**Background**

Equipment hire companies need a walk-behind vacuum lifter for glass and building boards. Glaziers and dry-liners rent it for a few days, work indoors on finished floors, and often have one operator who is new to the machine.

**Goals**

- Arm rating: 250 kg drawn in, 100 kg at full reach. Cups for glass are bought separately. The machine comes with cups for boards up to 30 kg, held in any attitude.
- Set a sheet 1.0 m ahead of the front wheels with the arm level, and against a 3.0 m ceiling.
- Take sheets lying on a pallet or standing in a rack, and present them face down, upright or overhead.
- Move a sheet 40 mm to either side for the final fit, without driving.
- Travel at 4 km/h on level floors.
- Do 50 lifts a shift, with 50 m of travel for each, away from the mains. Recover overnight from a 230 V socket.

**Constraints**

- Unladen, it passes a doorway 1,000 mm wide and 2,000 mm high. When travelling, the base is at most 800 mm wide for aisles between stacks.
- Mass at most 750 kg. A site crane can lift it by one point.
- Failure of one vacuum supply must not drop a board, and a holding factor of 2 must remain. The operator is warned even if main power is lost.
- It must resist overload before it tips.
- No oil may reach the floor.
- Volume: 150 a year.
- The maker builds lifting and access machines. It has welding, machining, sheet-metal, coating and assembly shops, and regular suppliers of castings, forgings, mouldings, rubber, hydraulics, drives, electronics and standard parts.

# The design

## What an upright pane does to the machine

The worst load is an upright 250 kg pane with the arm drawn in. Its centre stands 0.98 m ahead of the front axle, so it tips with 250 × 9.81 × 0.98 = 2.4 kN m. At full reach, 100 kg stands 1.88 m ahead and gives 1.8 kN m. About the boom pivot, 1,070 mm behind the axle, the drawn-in pane makes 5.0 kN m. The arm's own weight adds about 1.5.

## Layout: three wheels, ballast and a leaning mast

| Question | Chosen | Alternative | Why it loses |
|---|---|---|---|
| Balance | Ballast behind the mast | Long front legs | They would have to reach 1.9 m ahead, where the wall or rack stands |
| Arm power | Electric screw actuators | Hydraulic cylinders | A leak marks a finished floor |
| Reach | 500 mm powered, 400 by hand | 900 mm in one actuator | With the same 250 mm of dead length it is 1,150 long closed; the boom is 1,076 |
| Turning a sheet | Powered tilt plus a pinned knuckle | One powered 180° joint | A rod on a crank loses its lever within 180° |
| Mast | Leans back 16° | Plumb under the pivot | It would stand in the drive wheel's sweep |
| Vacuum | Two circuits, each on a diagonal pair of cups | A circuit for each side | The remaining pair would hold the board by one edge |

Twenty 13 kg plates hang about 0.96 m behind the axle: 259 × 9.81 × 0.96 = 2.4 kN m. That matches the pane. The chassis, batteries and drive balance the arm. One person can handle each plate.

Two hand-swung legs catch sideways lean after about 3°. They must be out whenever the boom is high. Above an angle still to be worked out, a switch on each leg must allow only lowering until both are locked out. Also to be worked out is where each switch sits, so that it tells the lock pin's outer hole from its stowed one. The model that follows has neither these switches nor the new side-shift slide, and both must be made before release.

## An arm that folds into itself

The boom is 110 mm square with a 5 mm wall, the jib 90 × 4 and the hand extension 80 × 4. Acetal pads fill the 5 mm gap round the jib, and shims leave 0.2 mm of play. The extension runs on 0.75 mm slide strips.

With the arm in, the pane bends the extension at the jib's mouth with 250 × 9.81 × 0.95 = 2.3 kN m. Just inside the mouth the stop's slot cuts the section modulus to about 23.5 cm³, which gives 98 MPa before the arm's own weight.

The boom swings from −30° to +45° and the head tilts from −4° to 92°. The knuckle is pinned at 0, 45 or 90°. At 45° a pane stays plumb through the whole lift; at 90° the tilt can turn the cups to the ceiling.

## Force needed and force available

| Motion | Needed | Available |
|---|---|---|
| Lift, boom level | 5.0 + 1.5 = 6.5 kN m | 2 × 12 kN × 0.406 m = 9.7 kN m |
| Lift, boom at 45° | about 4.9 kN m | 2 × 12 kN × 0.27 m = 6.5 kN m |
| Tilt | 250 × 9.81 × 0.67 = 1.6, plus 0.2 for the yoke | 15 kN × 0.14 m = 2.1 kN m |
| Telescope at 45° | 341 kg × 9.81 × 0.71 = 2.4 kN, plus pad friction | 8 kN |
| Side shift | to drag the rear wheel, unladen with the boom up: about 4.2 × 0.7 = 2.9 kN; the machine turns first | 4 kN |
| Travel, level | 910 kg × 9.81 × 0.03 = 270 N | 56 N m / 0.115 m = 490 N |

One lift actuator gives only 4.9 kN m when level, so there are two. Both stop when their counts part by 2 mm. The boom turns on a 25 mm pin in two flanged bushes.

For side shift, the chassis slides 50 mm either way on the front axle and a parallel rod.

## Holding the sheet and knowing when to stop

Each circuit has its own pump, check valve, tank, gauge and switch. Its pump starts above −75 kPa and the alarm above −60 kPa. A 9 V battery sounds the alarm if the main batteries are lost.

A ring load cell under the steering bearing weighs the rear wheel. Below 1.25 kN, only moves that shorten the reach remain.

## Pieces for 150 machines a year

This volume suits stock sections and laser-cut plate, without casting patterns or moulds. Bush seats and the forks' pin holes are finished after welding, because the heat moves them.

| Family | Material | Process and what it asks |
|---|---|---|
| Rails, braces, mast, tail, boom, jib, extension | S355 hollow section | Sawn and drilled, with straight cuts; the tail's openings and the extension's slot are milled |
| Lugs, cheeks, levers, arms, eye | S355 plate, mostly 8 and 10 mm | Laser-cut; flat outlines, pin holes reamed in line |
| Sleeves, bosses, yoke's stop pin | S355; clamp bosses and stem guides S235 | Turned, then welded |
| Ballast plates | S235, 20 mm | Laser-cut with a hand slot |
| Hinge and actuator pins | 42CrMo4, zinc plated | Turned |
| Axle, guide rod | 42CrMo4, chromed | Turned and ground |
| Legs | S355 hollow section | Bent and drilled |
| Battery tray, cover, boxes | DC01 sheet | Laser-cut and bent, corners relieved |
| Jib pads, leg rollers | Acetal | Milled or turned |
| Cup stems | Stainless 303 | Turned and drilled through |

Actuators, drive wheel, tyres, bearings, pumps, valve, cups, batteries, charger and switches are bought. The relay board is our own.

## Hoses and cables round moving joints

The mast is also the duct between chassis and boom. Hoses and looms loop round the pivot with slack for the full lift. Two steel pipes carry vacuum along the boom, and a coiled hose in each circuit follows the head. A conduit on the boom's left side feeds the head. Without a stop, the yoke could be turned on past half a turn, tear off both hoses and drop the sheet. So a 16 mm pin, welded into its index disc, meets the plunger's tab 2° beyond the last hole at either end; the 319° between still reach all eight holes. A push of 200 N, 1.4 m out on a sheet, loads the pin with 200 × 1.4 / 0.085 = 3.3 kN and bends it with about 160 MPa.

## Assembly and service

Weld, coat and bush the frames. Fit axle and wheels, then legs, drive and tiller. Pumps and electrics follow, then batteries and ballast. Build boom, jib and telescope actuator on a bench, and pin them to the mast. Add the extension, head and yoke last.

The 23 kg batteries lift out once the cover, leads and straps are off. Actuators come out by their pins and shoulder screws, and the mouth pads unscrew from the front.

## Check against the brief

- **250 kg and 100 kg:** actuator forces are met, the tilt's with only about 14% to spare. The strength of the rest of the load path and the stability are to be tested: with the knuckle at 45° the cut-out is estimated to act at 276 and 103 kg, a thin margin at full reach.
- **30 kg boards, one circuit lost, factor 2:** met flat for a centred board: two cups × 730 N / 2 = 730 N, or 74 kg. Upright, an assumed friction of 0.5 gives 37 kg, and leaning face down 27° off plumb, the worst attitude, 730 × 0.5 / 1.12 = 326 N, or 33 kg; to be tested on dusty and porous boards. Missed off centre: the model's board hangs 158 mm beside one diagonal, where 30 kg leaves a factor of 2 × 730 × 0.063 / (294 × 0.221) = 1.4. The offset allowed must be worked out and marked on the yoke.
- **1.0 m ahead of the wheels:** met, 1.19 m.
- **3.0 m ceiling:** met, 3.46 m.
- **Pallet, rack, three attitudes:** met: tilt and knuckle turn the cups from −4° to 182°, and at full reach −15° of boom brings them down to 145 mm. Flat pick-up near the floor needs the arm out, or the yoke meets the front wheels. A face-down sheet stays level only up to 4° of boom rise.
- **40 mm sideways:** missed. The slide gives 50 mm, but the front wheels run free, and rolling takes far less than the 2.9 kN of drag. So the machine turns instead of dragging its rear wheel: 40 mm at the drawn-in sheet means 40 / (1,080 + 980) = 1.1°, or 19 mm per metre of width. The slide must move to between extension and head and carry the tilt actuator with its arms, which are now welded to the extension; its friction under a 250 kg pane is still to be checked against the 4 kN. Ballast must be added within the mass limit: of the 3 kg margin at full reach, 3 × 1.88 = 5.6 kg m, the slide's 3.6 kg actuator 1 m ahead takes 3.6, and its guides and added length take the rest.
- **4 km/h:** drive chosen for it; to be tested.
- **Shift:** (24 A × 70 s + 25 A × 45 s + 5 A × 60 s) / 3600 × 50 = 43 Ah of 75. To be tested, as is the overnight charge at 10 A.
- **Doorway:** met, 870 mm over the yoke and 1,639 mm high with the boom level.
- **Base width:** met, 711 mm with the side shift at its end.
- **Mass:** estimated at 600 to 660 kg; to be weighed.
- **One-point lift:** an eye on the boom; its strength and the hanging angle are to be tested.
- **Warning without main power:** provided; its running time is to be tested.
- **Overload:** missed sideways: until the leg switches are made, the boom can rise with the legs folded. The cut-out guards only against tipping forward, not the cups, so the operator must keep to the cups' working load. Driving force rubs the steering bushes and can make the cell read high; to be tested.
- **No oil on the floor:** there are no hydraulics; the bought drive's gearbox is to be tested for leaks.
- **150 a year:** the processes need no dedicated moulds or patterns; whether the shops have the hours is still to be worked out.

The lightly loaded rear wheel limits grip on ramps, so the machine is for level floors.

design.py (build123d, millimetres) builds the pieces and their assembly, and ends with product, the parts list, where each made piece names the folder of its shop programs. Its other words: bodies: what moves as one, the first standing still; joins: how the copies of a body hold; joints: a tree, each at 0 in the pose drawn; stops: copies that meet at the end of a range; loops: pins that close a linkage; rolls: how it runs on the floor; cables: drawn only; order: each copy with the way it comes from, and how far; show: about six seconds of the product at work; along: threaded on before the wire is fixed; carries: the load of its use; yearly: how many are made in a year; spec: the ratings, loads, sizes and flows of such a product; drives: what moves each axis; tools: tool points with their payload. Part 1 of 5:

FILE: design.py
"""Walk-behind vacuum lifter for glass and boards. x is the machine's right, y forward, z up; the origin lies under the front axle."""
import math
from functools import cache

from build123d import *


LIFT_RANGE, TILT_RANGE = (-30, 45), (-4, 92)
STEER_LOCK, SHIFT, TELESCOPE, EXTENSION, KNUCKLE_SWING, LEG_SPLAY = 80, 50, 500, 400, 90, 6
LEG_SWING, OVERTRAVEL = 90 + LEG_SPLAY, 2  # the knuckle's stops stand back, so that its lock pin takes the load

# Stock sections: width, height, wall
RAIL, MAST = (60, 120, 4), (100, 150, 5)
BOOM, JIB, INNER = (110, 110, 5), (90, 90, 4), (80, 80, 4)
BEAM, SLIDER, CROSSBAR, HOLDER = (60, 60, 3), (70, 70, 4), (40, 40, 3), (50, 50, 4)
LEG, TILLER_ARM = (50, 50, 4), (40, 60, 3)
PLATE, LIGHT_PLATE, CAP, SHEET, PLATE_BEND, WIDE_BEND = 10, 8, 4, 2, 10, 15
RUNNING, SLIP = 0.05, 0.1  # a pin is this much under its bore, and a sleeve under the hole that it is welded into
CUT_PLAY, END_FLOAT = 0.3, 0.8  # a laser-cut hole is this much over its size, and a pin longer than its welded fork
CLINCH = {4: (5.4, 7.9), 5: (6.4, 8.7)}  # self-clinching nuts: hole, body
CLEAR = {3: 3.4, 4: 4.5, 5: 5.5, 6: 6.6, 8: 9, 10: 11, 12: 13.5}  # ISO 273 medium
G14, G14_PITCH, G14_CORE, G18, G18_PITCH, G18_CORE = 13.16, 1.337, 11.8, 9.73, 0.907, 8.8  # ISO 228 pipe threads
CIRCLIPS = {20: (19, 1.2, 2.6, 4, 4, 3.6), 25: (23.9, 1.2, 3, 4.4, 4, 4.2), 35: (33, 1.5, 3.9, 5.6, 5, 5)}  # DIN 471: groove, thickness, back, lug, its width, gap
BUSHES = {25: (28, 21.5, 35), 35: (39, 26, 47)}  # ISO 3547 flanged bushes: seat, length, flange

# Chassis
AXLE_Z, RAIL_X, RAIL_FRONT, RAIL_REAR, BRACE_ANGLE = 200, 130, 45, -700, 45
DECK, BELLY = AXLE_Z + RAIL[1] / 2, AXLE_Z - RAIL[1] / 2
RAIL_IN, RAIL_OUT = RAIL_X - RAIL[0] / 2, RAIL_X + RAIL[0] / 2
BRACE_LENGTH = (RAIL_X - MAST[0] / 2) / math.sin(math.radians(BRACE_ANGLE))
CROSS_Y = -505
CROSS_HOLES = [(-50, -15, 25), (0, 22, 48), (50, -15, 25)]  # x, z, d for hoses and cables
FLOOR, FLOOR_T = [(120, -150), (120, -700), (46, -774), (46, -846)], 5  # right half
WELD_BOSS = (18, 12)  # gives M8 its thread in a thin tube
LUG_BASE, LUG_RISE, LUG_R, FORK, EYE_WIDTH, EYE_PIN = 56, 35, 20, 38, 37.4, 16
FORK_GRIP, PIN_HEAD = FORK + 2 * PLATE, (22, 7)  # flats and height of the actuator pins' heads

# Front axle, which slides through the chassis for the side shift
GUIDE_Y, GUIDE_D, SLEEVE_D, SLEEVE_WALL, SLEEVE_HOLE, SLEEVE_HALF = (0, -120), 35, 48, 6, 48.25, 162
SHIFT_MARGIN = 4  # the actuator's end switches stop the carrier this far from the bushes
CARRIER_IN = SLEEVE_HALF + 2 + SHIFT + SHIFT_MARGIN
CARRIER_OUT = CARRIER_IN + PLATE
HUB_X, HUB_LENGTH, JOURNAL = CARRIER_OUT + 15, 86, 25
AXLE_HALF = HUB_X + HUB_LENGTH - 0.5  # the end screw clamps the bearings
WHEEL_D, TYRE_WIDTH, RIM_D = 400, 100, 224
ROD_WASHER = (46, 5)
FRONT_PLATE_Z, FRONT_PLATE_T, FRONT_PLATE_R = (268, 450), 6, 60
SHIFT_Y, SHIFT_Z = -110, DECK + LUG_RISE

# Mast; its own z runs along it from the boom pivot
PIVOT_Y, PIVOT_Z, LEAN, MAST_TOP = -1070, 1180, 16, 50
MAST_FOOT = (BELLY - PIVOT_Z) / math.cos(math.radians(LEAN))
MAST_FACE = MAST[1] / 2
PIVOT_D, PIVOT_HEAD, PIVOT_SLEEVE_D, PIVOT_SLEEVE_HALF = 25, 42, 45, 53
BOX_Z, BOX_LENGTH, BOX_WIDTH, BOX_DEPTH, BOX_LIP = -465, 280, 112, 70, 20
BOX_SCREWS, BOX_PORT, LID_SCREWS = (-40, 60), -103, (42, 129)
HOOD_DEPTH, HOOD_WIDTH, HOOD_SKIRT, HOOD_SCREWS = 172, 124, 42, (30, 35)
CHARGER = (104, 90, 236)
PCB, PCB_Z, PCB_HOLES, STANDOFF, STANDOFF_D = (100, 204, 1.6), 24, (45, 97), 8, 4.2
BRIDGE_ROWS = {"left lift": -28, "right lift": -5, "telescope": 18, "tilt": 41, "side shift": 64}  # y on the board
PLUGS = {**{name: (-16.9, y - 6) for name, y in BRIDGE_ROWS.items()}, "left count": (28, -38), "right count": (42, -39),  # x, y on the board
         "left pump": (8, 94), "right pump": (-8, 94), "left switch": (8, 77), "right switch": (-8, 77), "plus": (26, -51), "minus": (0, -51), "charger": (-19, -49),
         "tiller": (26, -66), "pendant": (-10, -66), "controller": (-32, -81), "buzzer": (22, -79), "lamp": (35, -79), "angle": (-10, -96), "load cell": (0, -96),
         "switch box": (40.5, -87.5), "inhibit": (-30, -66.7)}
PLUG_PEG = (4.8, 3.5, 1.8)  # x, y, d of the peg that keys a Mega-Fit motor plug
PLUG_HEIGHTS, TALL_PLUGS = (7.5, 12.5), (*BRIDGE_ROWS, "left pump", "right pump", "charger", "tiller", "pendant", "controller")
PUMP_Z, PUMP_EARS = (-720, -830), (30, 50)
GAUGE_Z, GAUGE_X, GAUGE_BLOCK, GAUGE_SCREWS, FITTING_HOLE = -205, 26, (96, 40, 50), 17, 24
ISOLATOR_Z, ISOLATOR_SCREWS, ISOLATOR_HOLE, ISOLATOR_POSTS = -510, 27, 50, 11  # it is wired outside, and goes in with its angled lugs on
SWITCH_BOX, SWITCH_BOX_AT, SWITCH_BOX_LIP, SWITCH_BOX_SCREW, SWITCH_BOX_PORT = (80, 190, 56), (24, -357), 18, 105, 25  # on the mast's right side
KEY_Y, METER_Y, METER_DEPTH, RESERVE_Y = 60, 18, 36, -45  # key switch, battery gauge and reserve battery along it
RESERVE, RESERVE_SCREW = (30, 56, 24), 36
DEVICE_HOLE, DEVICE_NOTCH, CONTACTS_DEPTH = 22.3, (3.2, 13), 47  # 22 mm control devices, IEC 60947-5-1
LAMP_X, LAMP_Y, LAMP_Z, LAMP_SCREWS, LAMP_SCREW_DROP, LAMP_STUD = 82, -145, -125, (-40, 10), 28, 18
MAST_FRONT_PORTS = [(-1010, 48), (-935, 48), (-640, 32), (BOX_Z + BOX_PORT, 48), (-265, 48)]  # z, d
GLANDS = {20: (24, 7, 24, 12), 16: (18, 6, 21, 8)}  # by thread: flats, thread length, height, cable
MAST_REAR_PORTS = [(0, -790, 20), (-22, -545, 16), (0, -340, 25), (0, -150, 25), (0, -835, 16)]  # x, z, d

# Tail and counterweights
TAIL_Z, TAIL_REAR, TAIL_CAP, TAIL_SIDE = 530, -1185, 6, 12
WEIGHT_X, WEIGHT_T, WEIGHTS = MAST[0] / 2 + TAIL_SIDE, 20, 10  # each block is a stack of 13 kg plates
PEG_Y, PEG_D, PEG_SPIGOT, PEG_HOLE, PLUG_WELD = (-925, -1054), 24, 20, 25, 4
WEIGHT_OUTLINE = [(-1188, 604, 12), (-1188, 455, 12), (-985, 455, 12), (-985, 280, 95), (-765, 280, 45), (-839, 604, 12)]  # y, z, radius
HANDLE_Y, HANDLE_Z, HANDLE_LENGTH, HANDLE_WIDTH = -1000, 573, 150, 24
HANGING_HOLE = (-860, 304, 16)  # y, z, d; the plate hangs by it to be coated
TIE_EYE_Y = -1158

# Steering and drive
STEER_Y, HEAD_TUBE_Z, HEAD_TUBE_D, HEAD_TUBE_BORE = -1080, (430, 632), 70, 42
STEER_BUSH = (40, 44, 40)  # ISO 3547: bore, seat, length; the spindle turns and floats in two of them
THRUST, THRUST_BALLS = (60, 13, 42), (7.144, 19)  # 51108: outside, height, bore of the housing washer; size and number of its balls
SEAL, SEAL_RING = (50, 62, 7), 9  # DIN 3760 lip seals shut the head tube: shaft, seat, width; length of the rings that they run on
LOAD_CELL, CELL_SEAT_T = (70, 20), 8  # a ring under the thrust bearing, which weighs the rear wheel
DRIVE_TOP, DRIVE_WHEEL_D, DRIVE_WHEEL_WIDTH, DRIVE_MOTOR_Z, DRIVE_SIDE = 350, 230, 65, 186, -78
FLANGE_D, FLANGE_T, FLANGE_PCD = 130, 12, 100
SPINDLE_SPIGOT, SPINDLE_NECK, SPINDLE_FILLET, SPINDLE_THREAD = 40, 55, 4, (30, 1.5)
HUB_Z, HUB_D, HUB_BORE, HUB_PIN_Z = (642, 714), 54, 25, 686
STOP_DISC_D, STOP_DISC_T, STOP_R, STOP_BOLT, STOP_BOSS = 96, 6, 35, 12, (24, 23)
STOP_BRACKET_Z, STOP_BRACKET_T, STOP_BRACKET_WIDTH, STOP_BRACKET_SCREW = 745, 8, 70, (24, (44, 58))
TILLER_D, TILLER_WALL, TILLER_BEND, TILLER_START = 26.9, 4, 55, (-20.5, 666)
TILLER_RISE, TILLER_LEAN, TILLER_FIRST, GRIP_Z, GRIP_END = 30, 14, 69, 1085, -420
ARM_Z, ARM_END, ARM_FOOT = 965, -410, 6
ROCKER_Y, TOGGLE_Y, ARM_PORT_Y, ARM_CAP_SCREW = (-225, -262, -299, -336), -335, (-200, -335), 16
ARM_PORT, BOX_HOLE = 16, 56
GUARD_T, GUARD_REACH, GUARD_TOP, GUARD_SCREWS = 8, 136, 288, (60, 270)
GUARD_BAR, GUARD_TOE, GUARD_RETURN = (34, 60), 56, 33  # its bars sweep the floor at under 35, lower than a shoe's toe

# Batteries
BATTERY, BATTERY_PLAY = (260, 168, 211), 3  # the blocks are sold to within 2
TRAY_T, TRAY_X, TRAY_Y, TRAY_LIP, COVER_TOP = 3, 267, (-418, -205), 32, 502
TRAY_SCREW_Y, TRAY_PORT, MAT_T = (-240, -393), (18, -396), 5
LINER = (500, 80, 2)  # keeps the cover off the battery posts
COVER_SCREW_X, COVER_SCREW_Y, COVER_REAR_SCREW = (-200, 0, 200), -223, (45, 280)
BATTERY_X, BATTERY_Y, BATTERY_Z = BATTERY[0] / 2 + 1, TRAY_Y[1] - TRAY_T - BATTERY[1] / 2, DECK + TRAY_T + MAT_T
STRAP_WIDTH, STRAP_PAD, STRAP_PAD_LENGTH = 30, (10, 7), 140  # foam pads, free and squeezed, take up the batteries' height
TANK_X, TANK_Y, TANK_D, TANK_LENGTH, TANK_EARS = 50, -272, 84, 186, (25, 106)
WELL = {"controller": (0, -585, 80), "contactor": (-42, -655, 32), "fuse": (48, -655, 32)}  # x, y, half the screw pitch
WELL_COVER, WELL_COVER_SCREWS = (132, -692, -545), (120, (-678, -560))  # half width, rear, front; keeps rain and tools off the terminals

# Support legs; spread, they catch the machine after 3 degrees of lean and hold it beyond 10
LEG_X, LEG_Y, LEG_Z, LEG_PIN, LEG_LOCK_R, LOCK_PIN = 200, -280, 166, 20, 95, 10
LEG_STOW_R = 165  # the pin of a folded leg stands behind the battery box, where a hand reaches it
LEG_HEEL, LEG_LEVEL, LEG_BEND, LEG_DROP, LEG_SLOPE = 28, 125, 200, 22, 205
LEG_GAP, LEG_STOP, LEG_PLATE, LEG_WEB, LEG_LOCK_HOLE = LEG[1] + 2, (30, 15, 65), 12, (84, 42), LOCK_PIN + 0.5
ROLLER_D, ROLLER_WIDTH, STUB_COLLAR, TREAD = 78, 44, 6, (150, 36, 2)

# Boom
BOOM_Z, BOOM_Y, COLLAR, COLLAR_Y = 1360, (-1180, -104), 134, -112
BOOM_TOP, BOOM_UNDER, BOOM_SIDE = BOOM_Z + BOOM[1] / 2, BOOM_Z - BOOM[1] / 2, BOOM[0] / 2
CHEEK_R, CHEEK_KNEE, CHEEK_FRONT, CHEEK_REAR, CHEEK_TOP, WEB_T, WEB_LOW = 88, 280, 440, -106, 224, 6, -12
CHEEK_PLUG = (-775, 1372, 12)  # y, z, d of a plug weld to the boom
KEEPER_SCREWS, KEEPER_T, KEEPER_FLAT = (22, 28), 6, 8.5
KEEPER_SLOT, PIVOT_HEAD_GAP = KEEPER_T + 1, 4.5  # the keeper alone locates the pin, whose head stands clear of the widest weldment
EYE_Y, EYE_RISE, EYE_R, EYE_HOLE, EYE_BASE = -700, 71, 45, 50, 112
LIFT_X, LIFT_LOW, LIFT_HIGH = 110, (CROSS_Y, DECK + LUG_RISE), (-685, 1338)
LIFT_BOSS_D, LIFT_HOOD_WIDTH, LIFT_HOOD_RISE, SHOULDER_LENGTH = 40, 48, 36, 60
PIPE_X, PIPE_Z, PIPE_D, PIPE_WALL, PIPE_SOCKET = 17, 1450, 16, 2, 15
PIPE_BLOCK, PIPE_BLOCK_Y, BUZZER_AT = (64, 65, 50), (-1035, -315), (45, 22)  # the tilt actuator passes over the front block when the arm is drawn in
VALVE_Y, VALVE_SCREW_X = -1158, 28
SENSOR_TAB, SENSOR_AT, SENSOR_SCREWS, SENSOR_PLUG = (60, 52, 8), (-1146, 1205), 19, 22
MOUTH_Y = COLLAR_Y + PLATE
PAD, PAD_LIP, PAD_SCREWS, PAD_HOLE, BUTTON_D, BUTTON_SPIGOT = (60, 70, 3.3), (22, 10), (11, 61), 7.5, 60, 20
SHIM = 1.5
CONDUIT_D, CONDUIT_Z, CLIP_REACH, BOOM_CLIPS, JIB_CLIP = 20, 1392, 18, (-590, -230), (495, 1378)
CHEEK_CLIP, CHEEK_CLIP_SLANT = (-882, 1248), 45

# Jib and hand extension
JIB_Y, BUTTON_Y, INNER_Y = (-660, 525), -620, (-255, 1005)
STRIP, STRIP_INSET = (60, 40, 0.75), 25  # the extension's weight bears on two slide strips, under its mouth and over its tail
TELESCOPE_Y, TELESCOPE_Z, PIN_ACCESS = (-900, 350), BOOM_UNDER - LUG_RISE, 28
JIB_LUG_Y, PIN_BOSS = (425, 510), (32, 22)
LOCK_Y, LOCK_PITCH, LOCK_BOSS, LOCK_HOLE, SLOT_Y, SLOT_WIDTH = 485, 100, (32, 31), 14.5, 466, 18
CATCH, CATCH_THREAD, CATCH_RELIEF, CATCH_HEAD = (16, 13), (20, 1.5), (17.7, 3.15), (24, 8)  # the extension's stop pin: plain nose, thread, its relief, hexagon
CATCH_BOSS, CATCH_SPIGOT = (30, 16), (25, 3.5)  # its boss reaches through the jib's wall
PLUNGER = (20, 1.5, 33, 12, 12)  # thread, pitch, thread length, pin, travel

# Head
TILT_Y, TILT_Z, TILT_D, TILT_SLEEVE_D, TILT_SLEEVE_HALF, HEAD_IN = 1210, 1330, 25, 45, 48, 50
BACK_PLATE_WIDTH, BACK_PLATE_Z, BACK_NOTCH, BACK_GAP = 130, (1243, 1455), (76, 1410), (88, 1302)
TILT_REAR, TILT_CRANK, TILT_ARM_HEIGHT = (410, 1508), (155, 175), 52
FLAG_D, FLAG_T, FLAG_SCREW = 52, 5, 19.5  # the flanges of the head and leg pins
YOKE_Y, KNUCKLE_Z, KNUCKLE_R, KNUCKLE_LOCK, KNUCKLE_LOCK_D, DOWEL, DOWEL_HOLE = 1390, 1095, 34, 50, 16, 12, 11.97
KNUCKLE_AHEAD = 25  # the knuckle's pin stands ahead of the yoke's spindle, so that the beam stays above the tilt motor when the cups face up
KNUCKLE_Y, KNUCKLE_IN = YOKE_Y + KNUCKLE_AHEAD, FORK / 2 + PLATE + 1
BLOCK_LENGTH, BLOCK_HEIGHT, INDEX_R, INDEX_D, INDEX_T, INDEX_HOLES, INDEX_HOLE, INDEX_TAB_T = 80, 68, 92, 224, 12, 8, 12.5, 20
YOKE_STOP, YOKE_RANGE = (16, 36, 157.5), (-136.98, 181.98)  # d, length and angle on the index disc; the pin meets the index tab 2 degrees beyond the end holes
JUNCTION, JUNCTION_AT, JUNCTION_SCREWS = (80, 90, 115), (1399, 1230), 35
PENDANT, PENDANT_AT, PENDANT_STOP, PENDANT_KEYS, PENDANT_MAGNET = (64, 160, 40), (1388, 1262), 52, (28, 24), (32, 7)  # it is parked on the right tilt lever

# Yoke
BEAM_Z, BEAM_LENGTH, CROSSBAR_Y, CROSSBAR_LENGTH, CUP_X = 927, 1610, 740, 860, 335
SLIDER_LENGTH, HOLDER_LENGTH, CLAMP_BOSS, CLAMP_STUD = 80, 70, (18, 12), 20
BEAM_STOP, CROSSBAR_STOP = 787, 405  # screw heads that keep sliders and holders on their tubes
CLAMP_DOG, SET_HOLE, BEAM_PITCH, CROSSBAR_PITCH, SETTINGS = (5.5, 4), 6, 100, 50, 5  # each lever's dog point drops into a hole of its tube
YOKE_SPINDLE_D, THRUST_WASHER = 35, (50, 6)
STEM_D, STEM_GUIDE, STEM_COLLAR, STEM_THREAD, STEM_TOP = 20, (32, 65), (30, 10), (16, 24), 6
STEM_RELIEF, STEM_CORD = (13, 3.15), 2  # the thread's relief holds an O-ring, squeezed by a quarter
CUP_D, CUP_HEIGHT, SPRING = 125, 38, (26.5, 2.2, 53)
PANEL, PANEL_AT, PANEL_TOP = (1050, 2750, 12.5), (-35, 1710), 740
BEAM_TOP = BEAM_Z + BEAM[1] / 2
BLOCK_Z = BEAM_TOP + INDEX_T + 2
SLIDER_X, SLIDER_Z = -1, BEAM_Z - 1  # a slider hangs on the beam, and its lever draws it to the left
CROSSBAR_Z = SLIDER_Z - SLIDER[1] / 2 - CROSSBAR[1] / 2
HOLDER_Z = CROSSBAR_Z + 1
CUP_Y = CROSSBAR_Y + HOLDER[0] / 2 + STEM_GUIDE[0] / 2
CUP_TOP = PANEL_TOP + CUP_HEIGHT
GUIDE_Z = CUP_TOP + STEM_COLLAR[1] + SPRING[2]
STEM_END = GUIDE_Z + STEM_GUIDE[1] + STEM_TOP

# Bought actuators: pin to pin drawn in, stroke, foot of the bore, end of the tube
LIFT_UNIT, TELESCOPE_UNIT, TILT_UNIT, SHIFT_UNIT = (838, 500, 200, 780), (750, 500, 35, 572), (619, 350, 150, 560), (263, 100, 85, 225)
ROD_D, NUT_D, NUT_LENGTH, GEARBOX_START, MOTOR_D, MOTOR_OFFSET, LIFT_HOUSING = 32, 40, 20, 30, 84, 88, 255
ROD_TUBE, END_CAP, WIPER = 50, (56, 24), 12

# Other bought units
SCREW_HEADS = {  # head, its height and socket, by thread
    "ISO4762": {4: (7, 4, 3), 5: (8.5, 5, 4), 6: (10, 6, 5), 10: (16, 10, 8)},
    "ISO7380": {3: (5.7, 1.65, 2), 4: (7.6, 2.2, 2.5), 5: (9.5, 2.75, 3), 6: (10.5, 3.3, 4), 8: (14, 4.4, 5), 10: (17.5, 5.5, 6)},
    "ISO4017": {6: (10, 4, 0), 8: (13, 5.3, 0), 10: (16, 6.4, 0), 12: (18, 7.5, 0)},
}
LARGE_WASHERS = {5: (5.3, 15, 2), 6: (6.4, 12, 1.6), 8: (8.4, 24, 2), 10: (10.5, 30, 2.5), 12: (13, 35, 5)}  # ISO 7093; M5 is DIN 7349, M6 ISO 7089, M12 DIN 6340
DETENT_PINS = {10: (30, 9.5, 14, 3, 10, 5, 2, 25), 16: (80, 15, 22, 4, 12, 7, 2.6, 40)}  # grip, tip, shoulder, its height, tab, its thickness, wire, ring
DOWEL_LENGTH, SPRING_PIN = 80, (8, 50)
PUSH_INS = {8: (16, 13.8, 21, 18.5, 6), 12: (19, 17, 58, 32, 8.5)}  # by hose: flats, body, height, hose depth, bore; the thick hose is crimped into a ferrule
HOSE, BOOM_HOSE, COUPLING_LENGTH = 8, 12, 95
HOSE_COIL = (25, 18)  # radius and turns of the coil in each circuit's hose, which pays out for every move of the head
HOSE_UNION, HOSE_COUPLING = (15, 42), (20, 80)
STEM_FITTING, BRANCH_RISE, BRANCH_REACH, HOSE_DEPTH = (24, 40), 15, 25, 17  # heights of the straight fitting and the tee
GLAND, EAR, TERMINAL = 12, 3, (100, -45, 5)  # cable glands, feet of the units; battery posts: x, y, height
POST_THREAD, CABLE_LUG = 10, (12, 2.5, 8.6, 34)  # depth of the posts' M6; palm, its thickness, barrel and reach of a lug
PUMP_HEAD, PUMP_MOTOR, BARB = (76, 60, 84), (80, 110), 15
TURNTABLE_D, TURNTABLE_UNDER, DRIVE_MOTOR_D, DRIVE_MOTOR_END, DRIVE_BRAKE_END = 216, 300, 125, -140, -175
THROTTLE_Y, THROTTLE_LENGTH, GRIP_LENGTH, TIE_Z, TILLER_CABLE = -235, 65, 125, (805, 912, 1030), 8
THROTTLE_D, THROTTLE_SCREW, THROTTLE_SCREW_LENGTH = 70, 25, 20
VALVE, VALVE_INLET, CLIP_RISE = (76, 40, 50), (17, (18, 38), 30), 12.3
GATE, GATE_Z, VALVE_TRAVEL, VALVE_SWITCH = (22, -5, 13), (24, 28), 8, 14  # half width, rear and front of the valve's slide

X, Y, Z = Vector(1, 0, 0), Vector(0, 1, 0), Vector(0, 0, 1)
SIDES, LOW = (-1, 1), (Align.CENTER, Align.CENTER, Align.MIN)
ALONG_Y = Plane((0, 0, 0), x_dir=X, z_dir=Y)  # a section across y: its x is the width, its y points down


def sin(angle):
    return math.sin(math.radians(angle))


def cos(angle):
    return math.cos(math.radians(angle))


def tan(angle):
    return math.tan(math.radians(angle))


def toward(at, way, across=None):
    """The place that stands at a point with its z along a way."""
    return Plane(Vector(at), x_dir=across, z_dir=Vector(way)).location


ON_MAST = Pos(0, PIVOT_Y, PIVOT_Z) * Rot(LEAN, 0, 0)
MAST_UP, MAST_AHEAD = Vector(0, -sin(LEAN), cos(LEAN)), Vector(0, cos(LEAN), sin(LEAN))


def on_mast(x, y, z):
    return (ON_MAST * Pos(x, y, z)).position


def mast_rear(z):
    """y of the mast's rear face at a height."""
    return PIVOT_Y + (PIVOT_Z - z) * tan(LEAN) - MAST_FACE / cos(LEAN)


# ---------------------------------------------------------------- sketches and features

def outline(*corners):
    """A polygon of (x, y) or (x, y, radius) corners."""
    with BuildSketch(mode=Mode.PRIVATE) as sketch:
        Polygon(*[c[:2] for c in corners], align=None)
        for x, y, r in (c for c in corners if len(c) > 2 and c[2]):
            fillet(sketch.vertices().sort_by_distance((x, y, 0))[0], r)
    return sketch.face()


def belt(*circles):
    """The outline that runs anticlockwise round (x, y, radius) circles; a negative radius is a hollow, 0 a sharp corner."""
    runs = []
    for (x0, y0, r0), (x1, y1, r1) in zip(circles, circles[1:] + circles[:1]):
        out = math.degrees(math.atan2(y1 - y0, x1 - x0) - math.acos((r0 - r1) / math.hypot(x1 - x0, y1 - y0)))
        runs.append(((x0 + r0 * cos(out), y0 + r0 * sin(out)), (x1 + r1 * cos(out), y1 + r1 * sin(out)), out))
    edges = []
    for (x, y, r), (_, end, before), (start, stop, after) in zip(circles, runs[-1:] + runs[:-1], runs):
        if r:
            middle = before + ((after - before) % 360 if r > 0 else -((before - after) % 360)) / 2
            edges.append(Edge.make_three_point_arc(end, (x + r * cos(middle), y + r * sin(middle)), start))
        edges.append(Edge.make_line(start, stop))
    return Face(Wire(edges))


def folded(t, *points, radius=None):
    """The section of a bent sheet, t thick, which lies to the left of a line of points; the inner radius is t unless given."""
    ways = [(Vector(b) - Vector(a)).normalized() for a, b in zip(points, points[1:])]
    near, far, r = [], [], radius or t
    for point, before, after in zip(points, ways[:1] + ways, ways + ways[-1:]):
        turn = before.cross(after).Z
        radii = (0, 0) if abs(turn) < 1e-9 else (r + t, r) if turn > 0 else (r, r + t)
        across = Vector(point) + Z.cross(before + after) * (t / (1 + before.dot(after)))
        near.append((*point, radii[0]))
        far.append((across.X, across.Y, radii[1]))
    return outline(*near, *reversed(far))


def rectangle(x0, x1, y0, y1, r=0):
    return outline((x0, y0, r), (x1, y0, r), (x1, y1, r), (x0, y1, r))


def hollow_section(width, height, wall):
    """EN 10219 hollow section, with corners of twice the wall."""
    with BuildSketch(mode=Mode.PRIVATE) as sketch:
        RectangleRounded(width, height, 2 * wall)
        RectangleRounded(width - 2 * wall, height - 2 * wall, wall, mode=Mode.SUBTRACT)
    return sketch.face()


def slab(plane, face, start, end, mode=Mode.ADD):
    """Extrudes a sketch between two heights over a plane."""
    extrude(plane.offset(start) * face, end - start, dir=plane.z_dir, mode=mode)


def block(x0, x1, y0, y1, z0, z1, mode=Mode.ADD):
    with Locations(((x0 + x1) / 2, (y0 + y1) / 2, (z0 + z1) / 2)):
        Box(abs(x1 - x0), abs(y1 - y0), abs(z1 - z0), mode=mode)


def boss(at, way, d, length, mode=Mode.ADD):
    with Locations(toward(at, way)):
        Cylinder(d / 2, length, align=LOW, mode=mode)


def bore(at, way, d, depth):
    boss(at, way, d, depth, Mode.SUBTRACT)


def blind(at, way, d, depth):
    """A hole that ends in the drill's point."""
    bore(at, way, d, depth)
    with Locations(toward(Vector(at) + Vector(way) * depth, way)):
        Cone(d / 2, 0, d / 2 / tan(59), align=LOW, mode=Mode.SUBTRACT)


def tapped(at, way, d, depth, core, drilled):
    """A blind tapped hole with its tap drill."""
    bore(at, way, d, depth)
    blind(at, way, core, drilled)


def shaft(d, z0, z1):
    boss((0, 0, z0), Z, d, z1 - z0)


def hexagon(flats, z0, z1, mode=Mode.ADD):
    with BuildSketch(mode=Mode.PRIVATE) as sketch:
        RegularPolygon(flats / 2, 6, major_radius=False)
    slab(Plane.XY, sketch.face(), z0, z1, mode)


def saw_off(at, waste):
    """Cuts away all that lies toward waste from a point."""
    split(bisect_by=Plane(Vector(at), z_dir=Vector(waste)), keep=Keep.BOTTOM)


def rims(part, *circles):
    """The round edges given as (diameter, z)."""
    return [e for e in part.edges().filter_by(GeomType.CIRCLE) for d, z in circles if abs(e.radius - d / 2) < 1e-3 and abs(e.arc_center.Z - z) < 1e-3]


def lead_in(part, size, *circles):
    chamfer(rims(part, *circles), size)


def circlip_groove(d, z, way=1):
    """A DIN 471 groove that starts at z."""
    groove, thick = CIRCLIPS[d][:2]
    boss((0, 0, z), Z * way, d + 1, thick + 0.1, Mode.SUBTRACT)
    boss((0, 0, z), Z * way, groove, thick + 0.1)


def flat_plate(face, t, holes=()):
    """A plate on z = 0 with (x, y, d) holes."""
    with BuildPart() as plate:
        slab(Plane.XY, face, 0, t)
        for x, y, d in holes:
            bore((x, y, 0), Z, d, t)
    return plate.part


def side_plate(face, t, holes=()):
    """An upright plate on x = 0 with (y, z, d) holes."""
    with BuildPart() as plate:
        slab(Plane.YZ, face, 0, t)
        for y, z, d in holes:
            bore((0, y, z), X, d, t)
    return plate.part


def headed_pin(d, grip):
    """A pin with its head under z = 0 and a circlip groove beyond the grip; a screw through the wide head keeps it from turning."""
    end = grip + 5.5
    with BuildPart() as pin:
        shaft(FLAG_D, -FLAG_T, 0)
        shaft(d - RUNNING, 0, end)
        lead_in(pin, 0.5, (FLAG_D, -FLAG_T))
        lead_in(pin, 1, (d - RUNNING, end))
        circlip_groove(d, grip + END_FLOAT)
        bore((FLAG_SCREW, 0, 0), -Z, CLEAR[6], FLAG_T)
    return pin.part


def plain_sleeve(d, inside, length):
    with BuildPart() as sleeve:
        shaft(d, 0, length)
        bore((0, 0, 0), Z, inside, length)
        lead_in(sleeve, 0.5, (d, 0), (d, length), (inside, 0), (inside, length))
    return sleeve.part


# ---------------------------------------------------------------- chassis

def rail(side):
    with BuildPart() as tube:
        slab(ALONG_Y, hollow_section(*RAIL), RAIL_REAR - RAIL[0], RAIL_FRONT)
        saw_off((0, RAIL_REAR, 0), (-side * tan(BRACE_ANGLE / 2), -1, 0))
        for y in GUIDE_Y:
            bore((-RAIL[0] / 2, y, 0), X, SLEEVE_HOLE, RAIL[0])
        for y in TRAY_SCREW_Y:
            bore((0, y, RAIL[1] / 2), -Z, WELD_BOSS[0] + 0.25, RAIL[2])
        for y in WELL_COVER_SCREWS[1]:
            bore((side * (WELL_COVER_SCREWS[0] - RAIL_X), y, RAIL[1] / 2), -Z, 4, RAIL[2])
    return tube.part


def make_left_rail():
    return rail(-1)


def make_right_rail():
    return rail(1)


def make_weld_boss():
    d, length = WELD_BOSS
    with BuildPart() as seat:
        shaft(d, 0, length)
        bore((0, 0, 0), Z, 8, length)
        lead_in(seat, 2, WELD_BOSS)  # groove for a flush weld
    return seat.part


def make_brace():
    with BuildPart() as tube:
        slab(ALONG_Y, hollow_section(*RAIL), -BRACE_LENGTH - RAIL[0], RAIL[0])
        saw_off((0, 0, 0), (-tan(BRACE_ANGLE / 2), 1, 0))
        saw_off((0, -BRACE_LENGTH, 0), (-tan(90 - BRACE_ANGLE), -1, 0))
    return tube.part


def make_cross_tube():
    with BuildPart() as tube:
        slab(Plane.YZ, hollow_section(*RAIL), -RAIL_IN, RAIL_IN)
        for x, z, d in CROSS_HOLES:
            bore((x, -RAIL[0] / 2, z), Y, d, RAIL[0])
    return tube.part


def make_rail_cap():
    return flat_plate(rectangle(2 - RAIL[0] / 2, RAIL[0] / 2 - 2, 2 - RAIL[1] / 2, RAIL[1] / 2 - 2, 6), CAP)


TANK_SCREWS = [(s * TANK_X + k * TANK_EARS[0], TANK_Y + k * TANK_EARS[1]) for s in SIDES for k in SIDES]
WELL_SCREWS = [(x + s * half, y) for x, y, half in WELL.values() for s in SIDES]


def make_floor():
    corners = [(x, y, 6) for x, y in FLOOR] + [(-x, y, 6) for x, y in reversed(FLOOR)]
    drains = [(0, -420, 12), (0, -810, 12)]
    return flat_plate(outline(*corners), FLOOR_T, [(x, y, 5) for x, y in TANK_SCREWS + WELL_SCREWS] + drains)


WELL_COVER_HOLES = [(s * WELL_COVER_SCREWS[0], y) for s in SIDES for y in WELL_COVER_SCREWS[1]]


def make_well_cover():
    half, rear, front = WELL_COVER
    return flat_plate(rectangle(-half, half, rear, front, 6), SHEET, [(x, y, CLEAR[4]) for x, y in WELL_COVER_HOLES])


def make_guide_sleeve():
    seat, length, _ = BUSHES[GUIDE_D]
    with BuildPart() as sleeve:
        shaft(SLEEVE_D, -SLEEVE_HALF, SLEEVE_HALF)
        bore((0, 0, -SLEEVE_HALF), Z, SLEEVE_D - 2 * SLEEVE_WALL, 2 * SLEEVE_HALF)
        for s in SIDES:
            bore((0, 0, s * SLEEVE_HALF), Z * -s, seat, length)
            lead_in(sleeve, 0.5, (seat, s * SLEEVE_HALF))
    return sleeve.part


def make_lug():
    return flat_plate(belt((-LUG_BASE / 2, 0, 0), (LUG_BASE / 2, 0, 0), (0, LUG_RISE, LUG_R)), PLATE, [(0, LUG_RISE, EYE_PIN)])


def make_actuator_pin():
    end = FORK_GRIP + END_FLOAT
    with BuildPart() as pin:
        hexagon(PIN_HEAD[0], -PIN_HEAD[1], 0)  # a spanner holds it while the screw is tightened
        shaft(EYE_PIN - RUNNING, 0, end)
        lead_in(pin, 0.8, (EYE_PIN - RUNNING, end))
        tapped((0, 0, end), -Z, 8, 14, 6.8, 18)
    return pin.part


STOP_BRACKET_FOOT = (STOP_BRACKET_Z - on_mast(0, -MAST_FACE, 0).Z) / cos(LEAN)  # where the bracket's heel lies along the mast
BRACKET_SCREWS = [(s * STOP_BRACKET_SCREW[0], rise) for s in SIDES for rise in STOP_BRACKET_SCREW[1]]
PUMP_SCREWS = [(k * PUMP_EARS[0], z + k * PUMP_EARS[1]) for z in PUMP_Z for k in SIDES]


def make_mast():
    wall, side = MAST[2], MAST[0] / 2
    front = [(0, z, d) for z, d in MAST_FRONT_PORTS] + [(0, BOX_Z + z, 5) for z in BOX_SCREWS] + [(x, z, 5) for x, z in PUMP_SCREWS]
    rear = MAST_REAR_PORTS + [(s * GAUGE_X, GAUGE_Z, FITTING_HOLE) for s in SIDES] + [(0, GAUGE_Z + s * GAUGE_SCREWS, 5) for s in SIDES]
    rear = rear + [(x, STOP_BRACKET_FOOT + rise, 5) for x, rise in BRACKET_SCREWS]
    right = [(0, ISOLATOR_Z, ISOLATOR_HOLE)] + [(s * ISOLATOR_SCREWS, ISOLATOR_Z + s * ISOLATOR_SCREWS, 5) for s in SIDES]
    right += [(y, LAMP_Z - LAMP_SCREW_DROP, 5) for y in LAMP_SCREWS]
    right += [(*SWITCH_BOX_AT, SWITCH_BOX_PORT)] + [(SWITCH_BOX_AT[0], SWITCH_BOX_AT[1] + s * SWITCH_BOX_SCREW, 5) for s in SIDES]
    with BuildPart() as tube:
        slab(Plane.XY, hollow_section(*MAST), MAST_FOOT - MAST[1], MAST_TOP)
        saw_off((0, 0, MAST_FOOT), (0, -tan(LEAN), -1))
        bore((-side, 0, 0), X, PIVOT_SLEEVE_D, MAST[0])
        for x, z, d in front:
            bore((x, MAST_FACE, z), -Y, d, wall)
        for x, z, d in rear:
            bore((x, -MAST_FACE, z), Y, d, wall)
        for y, z, d in right:
            bore((side, y, z), -X, d, wall)
    return tube.part


def make_mast_cap():
    return flat_plate(rectangle(3 - MAST[0] / 2, MAST[0] / 2 - 3, 3 - MAST_FACE, MAST_FACE - 3, 7), CAP)


def make_pivot_sleeve():
    return plain_sleeve(PIVOT_SLEEVE_D - SLIP, BUSHES[PIVOT_D][0], 2 * PIVOT_SLEEVE_HALF)


TAIL_FRONT = mast_rear(TAIL_Z)


def make_tail():
    with BuildPart() as tube:
        slab(ALONG_Y, hollow_section(*MAST), TAIL_REAR - STEER_Y, TAIL_FRONT - STEER_Y + MAST[1])
        saw_off((0, TAIL_FRONT - STEER_Y, 0), MAST_AHEAD)
        bore((0, 0, -MAST_FACE), Z, HEAD_TUBE_D, MAST[1])
    return tube.part


def make_tail_cap():
    return flat_plate(rectangle(-WEIGHT_X, WEIGHT_X, -MAST_FACE, MAST_FACE, 6), TAIL_CAP)


def make_tail_side():
    half, front = MAST_FACE - 18, TAIL_FRONT + MAST[1] - 20 - STEER_Y
    face = outline((TAIL_REAR - STEER_Y, -half), (front + half * tan(LEAN), -half, 10), (front - half * tan(LEAN), half, 10), (TAIL_REAR - STEER_Y, half))
    return side_plate(face, TAIL_SIDE, [(y - STEER_Y, 0, PEG_SPIGOT + CUT_PLAY) for y in PEG_Y])


def make_tie_eye():
    return side_plate(belt((-27, 0, 0), (27, 0, 0), (0, 32, 26)), PLATE, [(0, 32, 24)])


SEAL_SEATS = (SEAL_RING - 1 + THRUST[1], SEAL_RING - 1 + END_FLOAT)  # depths from below and from above
BUSH_SEATS = tuple(depth + STEER_BUSH[2] + 1 for depth in SEAL_SEATS)


def make_head_tube():
    length = HEAD_TUBE_Z[1] - HEAD_TUBE_Z[0]
    with BuildPart() as tube:
        shaft(HEAD_TUBE_D - SLIP, 0, length)
        bore((0, 0, 0), Z, HEAD_TUBE_BORE, length)
        for end, way, seal, bush in zip((0, length), (1, -1), SEAL_SEATS, BUSH_SEATS):
            bore((0, 0, end), Z * way, SEAL[1], seal)
            bore((0, 0, end), Z * way, STEER_BUSH[1], bush)
            lead_in(tube, 0.8, (SEAL[1], end), (HEAD_TUBE_D - SLIP, end), (STEER_BUSH[1], end + way * seal))
    return tube.part


PEG_LENGTH = WEIGHTS * WEIGHT_T - 2  # the end screw clamps the stack with 25 N m


def make_peg():
    with BuildPart() as peg:
        shaft(PEG_SPIGOT, PLUG_WELD - TAIL_SIDE, 0)  # welded from behind the plate
        shaft(PEG_D, 0, PEG_LENGTH)
        lead_in(peg, 1, (PEG_SPIGOT, PLUG_WELD - TAIL_SIDE), (PEG_D, PEG_LENGTH))
        tapped((0, 0, PEG_LENGTH), -Z, 12, 25, 10.2, 31)
    return peg.part


def make_counterweight():
    with BuildPart() as weight:
        slab(Plane.XY, outline(*[(y - STEER_Y, z - TAIL_Z, r) for y, z, r in WEIGHT_OUTLINE]), 0, WEIGHT_T)
        with BuildSketch():
            with Locations((HANDLE_Y - STEER_Y, HANDLE_Z - TAIL_Z)):
                SlotOverall(HANDLE_LENGTH, HANDLE_WIDTH)
        extrude(amount=WEIGHT_T, mode=Mode.SUBTRACT)
        for y in PEG_Y:
            bore((y - STEER_Y, 0, 0), Z, PEG_HOLE, WEIGHT_T)
        bore((HANGING_HOLE[0] - STEER_Y, HANGING_HOLE[1] - TAIL_Z, 0), Z, HANGING_HOLE[2], WEIGHT_T)
    return weight.part


# ---------------------------------------------------------------- front axle

def make_carrier_end():
    high = FRONT_PLATE_Z[1] - FRONT_PLATE_R - AXLE_Z
    face = belt((GUIDE_Y[1], 0, 36), (GUIDE_Y[0], 0, 36), (4, high - 10, 10), (SHIFT_Y - 20, SHIFT_Z - AXLE_Z + 22, 20))
    return side_plate(face, PLATE, [(y, 0, GUIDE_D + CUT_PLAY) for y in GUIDE_Y])


def make_front_plate():
    high = FRONT_PLATE_Z[1] - FRONT_PLATE_Z[0]
    return flat_plate(outline((-CARRIER_IN, 0), (CARRIER_IN, 0), (CARRIER_IN, high, FRONT_PLATE_R), (-CARRIER_IN, high, FRONT_PLATE_R)), FRONT_PLATE_T)


def make_axle():
    with BuildPart() as axle:
        shaft(GUIDE_D - RUNNING, -HUB_X, HUB_X)
        shaft(JOURNAL - 0.03, -AXLE_HALF, AXLE_HALF)
        for s in SIDES:
            lead_in(axle, 1, (GUIDE_D - RUNNING, s * HUB_X), (JOURNAL - 0.03, s * AXLE_HALF))
            circlip_groove(GUIDE_D, s * (CARRIER_OUT + END_FLOAT), s)
            tapped((0, 0, s * AXLE_HALF), Z * -s, 10, 20, 8.5, 25)
    return axle.part


def make_guide_rod():
    half = CARRIER_OUT - 0.5
    with BuildPart() as rod:
        shaft(GUIDE_D - RUNNING, -half, half)
        for s in SIDES:
            lead_in(rod, 1, (GUIDE_D - RUNNING, s * half))
            tapped((0, 0, s * half), Z * -s, 10, 20, 8.5, 25)
    return rod.part


def make_rod_washer():
    with BuildPart() as washer:
        shaft(ROD_WASHER[0], 0, ROD_WASHER[1])
        Hole(CLEAR[10] / 2)
    return washer.part


# ---------------------------------------------------------------- support legs

def leg_plate(heel, tail, *holes):
    """The tail reaches back along the folded leg."""
    front, edge = LEG_WEB[1] + PLATE + 4, 25
    hollow = [(edge + 30, -122, -30)] if tail > LEG_LOCK_R else []
    face = belt((heel, front, 0), (heel, -tail - edge, 0), (0, -tail, edge), *hollow, (70, -68, edge), (LEG_LOCK_R + 3, front - edge, edge))
    return flat_plate(face, LEG_PLATE, [(0, 0, LEG_PIN), *holes])


def make_upper_leg_plate():
    locks = [(r * cos(a), r * sin(a), LEG_LOCK_HOLE) for r, a in ((LEG_LOCK_R, LEG_SPLAY), (LEG_STOW_R, LEG_SPLAY - LEG_SWING))]
    return leg_plate(RAIL_OUT - LEG_X, LEG_STOW_R, *locks)


def make_lower_leg_plate():
    return leg_plate(RAIL_X - LEG_X, LEG_LOCK_R, (0, FLAG_SCREW, 6))


def make_leg_stop():
    return flat_plate(rectangle(-LEG_STOP[0] / 2, LEG_STOP[0] / 2, -LEG_GAP / 2, LEG_GAP / 2), LEG_STOP[1])


def make_leg_web():
    return flat_plate(rectangle(-LEG_WEB[0] / 2, LEG_WEB[0] / 2, -LEG_GAP / 2, LEG_GAP / 2), PLATE)


LEG_WAY = Vector(cos(LEG_DROP), 0, -sin(LEG_DROP))
LEG_KNEE = Vector(LEG_LEVEL + LEG_BEND * sin(LEG_DROP), 0, -LEG_BEND * (1 - cos(LEG_DROP)))
LEG_TIP = LEG_KNEE + LEG_WAY * LEG_SLOPE


def make_leg():
    with BuildPart() as leg:
        with BuildLine() as path:
            level = Line((-LEG_HEEL, 0, 0), (LEG_LEVEL, 0, 0))
            TangentArc(level @ 1, LEG_KNEE, tangent=X)
            Line(LEG_KNEE, LEG_TIP)
        sweep(Plane.YZ.offset(-LEG_HEEL) * hollow_section(*LEG), path.wire())
        bore((0, 0, -LEG[1] / 2), Z, LEG_PIN + 0.25, LEG[1])
        for r in (LEG_LOCK_R, LEG_STOW_R):
            bore((r, 0, LEG[1] / 2), -Z, LEG_LOCK_HOLE, LEG[1] / 2)
    return leg.part


STUB_END = STUB_COLLAR + ROLLER_WIDTH + 0.5


def make_roller_stub():
    plug, journal = LEG[0] - 2 * LEG[2] - 0.4, JOURNAL - 0.3
    with BuildPart() as stub:
        shaft(plug, -20, 0)
        shaft(LEG[0] - 1, 0, STUB_COLLAR)
        shaft(journal, STUB_COLLAR, STUB_END)
        lead_in(stub, 1, (plug, -20), (journal, STUB_END))
        tapped((0, 0, STUB_END), -Z, 10, 20, 8.5, 25)
    return stub.part


def make_roller():
    with BuildPart() as roller:
        shaft(ROLLER_D, 0, ROLLER_WIDTH)
        fillet(roller.edges().filter_by(GeomType.CIRCLE), 10)
        bore((0, 0, 0), Z, JOURNAL, ROLLER_WIDTH)
        lead_in(roller, 0.5, (JOURNAL, 0), (JOURNAL, ROLLER_WIDTH))
    return roller.part


def make_tread():
    return flat_plate(rectangle(-TREAD[0] / 2, TREAD[0] / 2, 1 - TREAD[1] / 2, TREAD[1] / 2 - 1, 4), TREAD[2])


LEG_GRIP = LEG_GAP + 2 * LEG_PLATE


def make_leg_pin():
    return headed_pin(LEG_PIN, LEG_GRIP)


# ---------------------------------------------------------------- steering; z as in the product, about the steering axis

# The tail's weight passes through thrust bearing, seal ring, load cell and cell seat to the spindle's shoulder. All four slide on the
# spindle, and nothing clamps them: the nut holds the retaining ring on a shoulder of its own, clear of the head tube
THRUST_Z = HEAD_TUBE_Z[0] + SEAL_SEATS[0] - THRUST[1]
CELL_Z = THRUST_Z - SEAL_RING - LOAD_CELL[1]
NECK_TOP, JOURNAL_TOP, SPINDLE_TOP = CELL_Z - CELL_SEAT_T, HEAD_TUBE_Z[1] - SEAL_SEATS[1] + END_FLOAT, HUB_Z[1] - 1
NUT_SEAT = JOURNAL_TOP + SEAL_RING
FLANGE_SCREWS = [(FLANGE_PCD / 2 * cos(a), FLANGE_PCD / 2 * sin(a)) for a in range(45, 360, 90)]


def make_steering_spindle():
    foot, journal = DRIVE_TOP - 5, STEER_BUSH[0] - RUNNING
    with BuildPart() as spindle:
        shaft(SPINDLE_SPIGOT - RUNNING, foot, DRIVE_TOP + FLANGE_T)  # centres the flange and the drive
        shaft(SPINDLE_NECK, DRIVE_TOP + FLANGE_T, NECK_TOP)
        shaft(journal, NECK_TOP, JOURNAL_TOP)
        fillet(rims(spindle, (journal, NECK_TOP)), SPINDLE_FILLET)
        shaft(SPINDLE_THREAD[0], JOURNAL_TOP, HUB_Z[0])  # for the KM6 nut
        shaft(HUB_BORE - 0.03, HUB_Z[0], SPINDLE_TOP)
        lead_in(spindle, 1, (SPINDLE_SPIGOT - RUNNING, foot), (journal, JOURNAL_TOP), (SPINDLE_THREAD[0], HUB_Z[0]), (HUB_BORE - 0.03, SPINDLE_TOP))
        tapped((0, 0, SPINDLE_TOP), -Z, 8, 12, 6.8, 16)
        bore((-HUB_D / 2, 0, HUB_PIN_Z), X, 8, HUB_D)
    return spindle.part


def make_seal_ring():
    """The lip of a seal runs on it."""
    return plain_sleeve(SEAL[0], STEER_BUSH[0] + RUNNING, SEAL_RING)


def make_retaining_ring():
    """The upper seal runs on it, and the drive hangs by it when the machine is hoisted."""
    return plain_sleeve(SEAL[0], SPINDLE_THREAD[0] + RUNNING, SEAL_RING)


def make_cell_seat():
    """Bridges the spindle's fillet, and gives the load cell a flat seat."""
    inside = STEER_BUSH[0] + RUNNING
    with BuildPart() as ring:
        shaft(SPINDLE_NECK, 0, CELL_SEAT_T)
        bore((0, 0, 0), Z, inside, CELL_SEAT_T)
        lead_in(ring, SPINDLE_FILLET + 0.2, (inside, 0))
        lead_in(ring, 0.5, (SPINDLE_NECK, CELL_SEAT_T), (inside, CELL_SEAT_T))
    return ring.part


def make_drive_flange():
    """Welded to the spindle's neck on its upper side."""
    with BuildPart() as flange:
        Cylinder(FLANGE_D / 2, FLANGE_T, align=LOW)
        bore((0, 0, 0), Z, SPINDLE_SPIGOT + CUT_PLAY, FLANGE_T)
        with PolarLocations(FLANGE_PCD / 2, 4, 45):
            Hole(CLEAR[10] / 2)
    return flange.part


TILLER_FOOT = Vector(0, *TILLER_START)
TILLER_OUT, TILLER_UP = Vector(0, -cos(TILLER_RISE), sin(TILLER_RISE)), Vector(0, -sin(TILLER_LEAN), cos(TILLER_LEAN))
TILLER_BACK = Vector(0, -cos(TILLER_LEAN), -sin(TILLER_LEAN))
TILLER_KNEE = TILLER_FOOT + TILLER_OUT * TILLER_FIRST


def on_tiller(z):
    return TILLER_KNEE + TILLER_UP * ((z - TILLER_KNEE.Z) / TILLER_UP.Z)


TILLER_PATH = [TILLER_FOOT, TILLER_KNEE, on_tiller(GRIP_Z), Vector(0, GRIP_END, GRIP_Z)]
TILLER_SOCKET = 27


def make_tiller_hub():
    with BuildPart() as hub:
        shaft(HUB_D, *HUB_Z)
        bore((0, 0, HUB_Z[0]), Z, HUB_BORE, HUB_Z[1] - HUB_Z[0])
        lead_in(hub, 0.5, *[(d, z) for d in (HUB_D, HUB_BORE) for z in HUB_Z])
        blind(TILLER_FOOT + TILLER_OUT * HUB_D, -TILLER_OUT, TILLER_SOCKET, HUB_D)
        bore((-HUB_D / 2, 0, HUB_PIN_Z), X, 8, HUB_D)
    return hub.part

def make_stop_disc():
    slot = STOP_BOLT + 1
    half = STEER_LOCK - math.degrees((slot - STOP_BOLT) / 2 / STOP_R)
    with BuildPart() as disc:
        with BuildSketch():
            Circle(STOP_DISC_D / 2)
            Circle(CLEAR[8] / 2, mode=Mode.SUBTRACT)
            SlotArc(Edge.make_circle(STOP_R, start_angle=270 - half, end_angle=270 + half), slot, mode=Mode.SUBTRACT)
            with Locations((0, HUB_D / 2 + 3)):
                Rectangle(STOP_DISC_D, STOP_DISC_D, align=(Align.CENTER, Align.MIN), mode=Mode.SUBTRACT)  # it passes the mast on its way down
        extrude(amount=STOP_DISC_T)
    return disc.part


def make_tiller():
    with BuildPart() as tiller:
        with BuildLine() as path:
            FilletPolyline(*TILLER_PATH, radius=TILLER_BEND)
        with BuildSketch(Plane(TILLER_FOOT, z_dir=TILLER_OUT)):
            Circle(TILLER_D / 2)
            Circle(TILLER_D / 2 - TILLER_WALL, mode=Mode.SUBTRACT)
        sweep(path=path.wire())
    return tiller.part


ARM_SEAT = on_tiller(ARM_Z + (TILLER_D / 2 + ARM_FOOT) * sin(TILLER_LEAN)) + TILLER_BACK * (TILLER_D / 2)
ARM_FRONT = (ARM_SEAT + TILLER_BACK * ARM_FOOT).Y


def make_arm_foot():
    return flat_plate(rectangle(-TILLER_ARM[0] / 2 - 2, TILLER_ARM[0] / 2 + 2, -TILLER_ARM[1] / 2 - 3, TILLER_ARM[1] / 2 + 3, 5), ARM_FOOT)


def make_tiller_arm():
    half, high, wall = TILLER_ARM[0] / 2, TILLER_ARM[1] / 2, TILLER_ARM[2]
    with BuildPart() as arm:
        slab(ALONG_Y, hollow_section(*TILLER_ARM), ARM_END, ARM_FRONT + high)
        saw_off((0, ARM_FRONT, 0), -TILLER_BACK)
        for y in ROCKER_Y:
            bore((half, y, 0), -X, 20, wall)
        bore((0, TOGGLE_Y, high), -Z, 6.2, wall)
        bore((0, ARM_PORT_Y[0], high), -Z, ARM_PORT, wall)
        bore((0, ARM_PORT_Y[1], -high), Z, ARM_PORT, wall)
        bore((-half, ARM_END + ARM_CAP_SCREW, 0), X, 3, 2 * half)
    return arm.part


def make_arm_cap():
    half, back = TILLER_ARM[0] / 2 + SHEET, -2 * SHEET
    with BuildPart() as cap:
        slab(Plane.XY, folded(SHEET, (-half, 26), (-half, back), (half, back), (half, 26)), -TILLER_ARM[1] / 2, TILLER_ARM[1] / 2)
        bore((0, back, 0), Y, DEVICE_HOLE, SHEET)
        bore((-half, ARM_CAP_SCREW, 0), X, CLEAR[3], 2 * half)
    return cap.part


def make_wheel_guard():
    """An arch round the motor, whose feet are bent across ahead of and behind the wheel, and in again beyond it."""
    x0, x1, inner, outer, tip = DRIVE_SIDE - GUARD_T, DRIVE_SIDE, 80, GUARD_REACH - GUARD_T - WIDE_BEND - 2, GUARD_REACH - GUARD_RETURN
    low, high = GUARD_BAR
    half = [(inner, low), (outer, low), (outer, GUARD_TOP, 25)]
    arch = outline(*half, *[(-c[0], *c[1:]) for c in reversed(half)], (-inner, GUARD_TOP - 36, 25), (inner, GUARD_TOP - 36, 25))
    with BuildPart() as guard:
        slab(Plane.YZ, arch, x0, x1)
        slab(Plane.XY, folded(GUARD_T, (GUARD_TOE, tip), (GUARD_TOE, GUARD_REACH), (x0, GUARD_REACH), (x0, inner), radius=WIDE_BEND), low, high)
        slab(Plane.XY, folded(GUARD_T, (x0, -inner), (x0, -GUARD_REACH), (GUARD_TOE, -GUARD_REACH), (GUARD_TOE, -tip), radius=WIDE_BEND), low, high)
        for s in SIDES:
            bore((x0, s * GUARD_SCREWS[0], GUARD_SCREWS[1]), X, CLEAR[8], GUARD_T)
    return guard.part


STOP_BRACKET_HEEL = Vector(0, mast_rear(STOP_BRACKET_Z), STOP_BRACKET_Z)


def make_stop_bracket():
    t, rise = STOP_BRACKET_T, STOP_BRACKET_SCREW[1][-1] + 11
    with BuildPart() as bracket:
        slab(Plane.YZ, folded(t, (STEER_Y - STOP_R - 18 - STOP_BRACKET_HEEL.Y, 0), (0, 0), (-rise * sin(LEAN), rise * cos(LEAN)), radius=WIDE_BEND), -STOP_BRACKET_WIDTH / 2, STOP_BRACKET_WIDTH / 2)
        fillet(bracket.edges().filter_by(Axis.Z).group_by(Axis.Y)[0], 25)
        bore((0, STEER_Y - STOP_R - STOP_BRACKET_HEEL.Y, 0), Z, CLEAR[STOP_BOLT], t)
        for x, up in BRACKET_SCREWS:
            bore(MAST_UP * up + X * x, -MAST_AHEAD, CLEAR[5], t)
    return bracket.part


def make_stop_boss():
    """Holds the stop bolt to within 2 of the disc."""
    with BuildPart() as seat:
        shaft(STOP_BOSS[0], 0, STOP_BOSS[1])
        bore((0, 0, 0), Z, STOP_BOLT, STOP_BOSS[1])
        lead_in(seat, 0.5, STOP_BOSS)
    return seat.part


# ---------------------------------------------------------------- battery box, about the middle of its floor

TRAY_MID, TRAY_HALF = sum(TRAY_Y) / 2, (TRAY_Y[1] - TRAY_Y[0]) / 2
TRAY_HEIGHT = COVER_TOP - SHEET - DECK
STRAP_Z = TRAY_T + MAT_T + BATTERY[2] + STRAP_PAD[1]


def make_battery_tray():
    t, inset = TRAY_T, 2 * TRAY_T + 1
    with BuildPart() as tray:
        slab(Plane.YZ, folded(t, (-TRAY_HALF, TRAY_LIP), (-TRAY_HALF, 0), (TRAY_HALF, 0), (TRAY_HALF, TRAY_HEIGHT), (TRAY_HALF - 28, TRAY_HEIGHT)), inset - TRAY_X, TRAY_X - inset)
        slab(Plane.XZ, folded(t, (-TRAY_X, TRAY_LIP), (-TRAY_X, 0), (TRAY_X, 0), (TRAY_X, TRAY_LIP)), 2 * inset - TRAY_HALF, TRAY_HALF - 2 * inset)
        for s in SIDES:
            for y in TRAY_SCREW_Y:
                bore((s * RAIL_X, y - TRAY_MID, 0), Z, CLEAR[8], t)
            bore((s * TRAY_PORT[0], TRAY_PORT[1] - TRAY_MID, 0), Z, 20, t)
            bore((s * COVER_REAR_SCREW[0], -TRAY_HALF, COVER_REAR_SCREW[1] - DECK), Y, CLINCH[5][0], t)
            block(s * RAIL_X - STRAP_WIDTH / 2 - 1, s * RAIL_X + STRAP_WIDTH / 2 + 1, TRAY_HALF - t, TRAY_HALF, STRAP_Z - 2, STRAP_Z + SHEET, Mode.SUBTRACT)
            block(s * RAIL_X - STRAP_WIDTH / 2 - 2, s * RAIL_X + STRAP_WIDTH / 2 + 2, 0, TRAY_HALF - 2 * t, TRAY_HEIGHT - t, TRAY_HEIGHT, Mode.SUBTRACT)
        for x in COVER_SCREW_X:
            bore((x, COVER_SCREW_Y - TRAY_MID, TRAY_HEIGHT), -Z, CLINCH[5][0], t)
    return tray.part


def make_battery_cover():
    t, half, rear, top, low = SHEET, TRAY_X + SHEET + 0.5, -TRAY_HALF - SHEET, COVER_TOP - DECK, 2
    with BuildPart() as cover:
        slab(Plane.YZ, folded(t, (TRAY_HALF, top), (rear, top), (rear, low)), 2 * t + 1 - half, half - 2 * t - 1)
        slab(Plane.XZ, folded(t, (half, low), (half, top), (-half, top), (-half, low)), -TRAY_HALF, -rear - 2 * t - 1)
        block(-half + t, half - t, rear, rear + t, low, top - 3 * t)  # the walls reach round the corner reliefs
        for s in SIDES:
            block(s * (half - t), s * half, rear + t + 0.5, TRAY_HALF, low, top - 3 * t)
            bore((s * COVER_REAR_SCREW[0], rear, COVER_REAR_SCREW[1] - DECK), Y, CLEAR[5], t)
        for x in COVER_SCREW_X:
            bore((x, COVER_SCREW_Y - TRAY_MID, top), -Z, CLEAR[5], t)
    return cover.part


def make_cover_liner():
    return flat_plate(rectangle(-LINER[0] / 2, LINER[0] / 2, -LINER[1] / 2, LINER[1] / 2, 5), LINER[2])
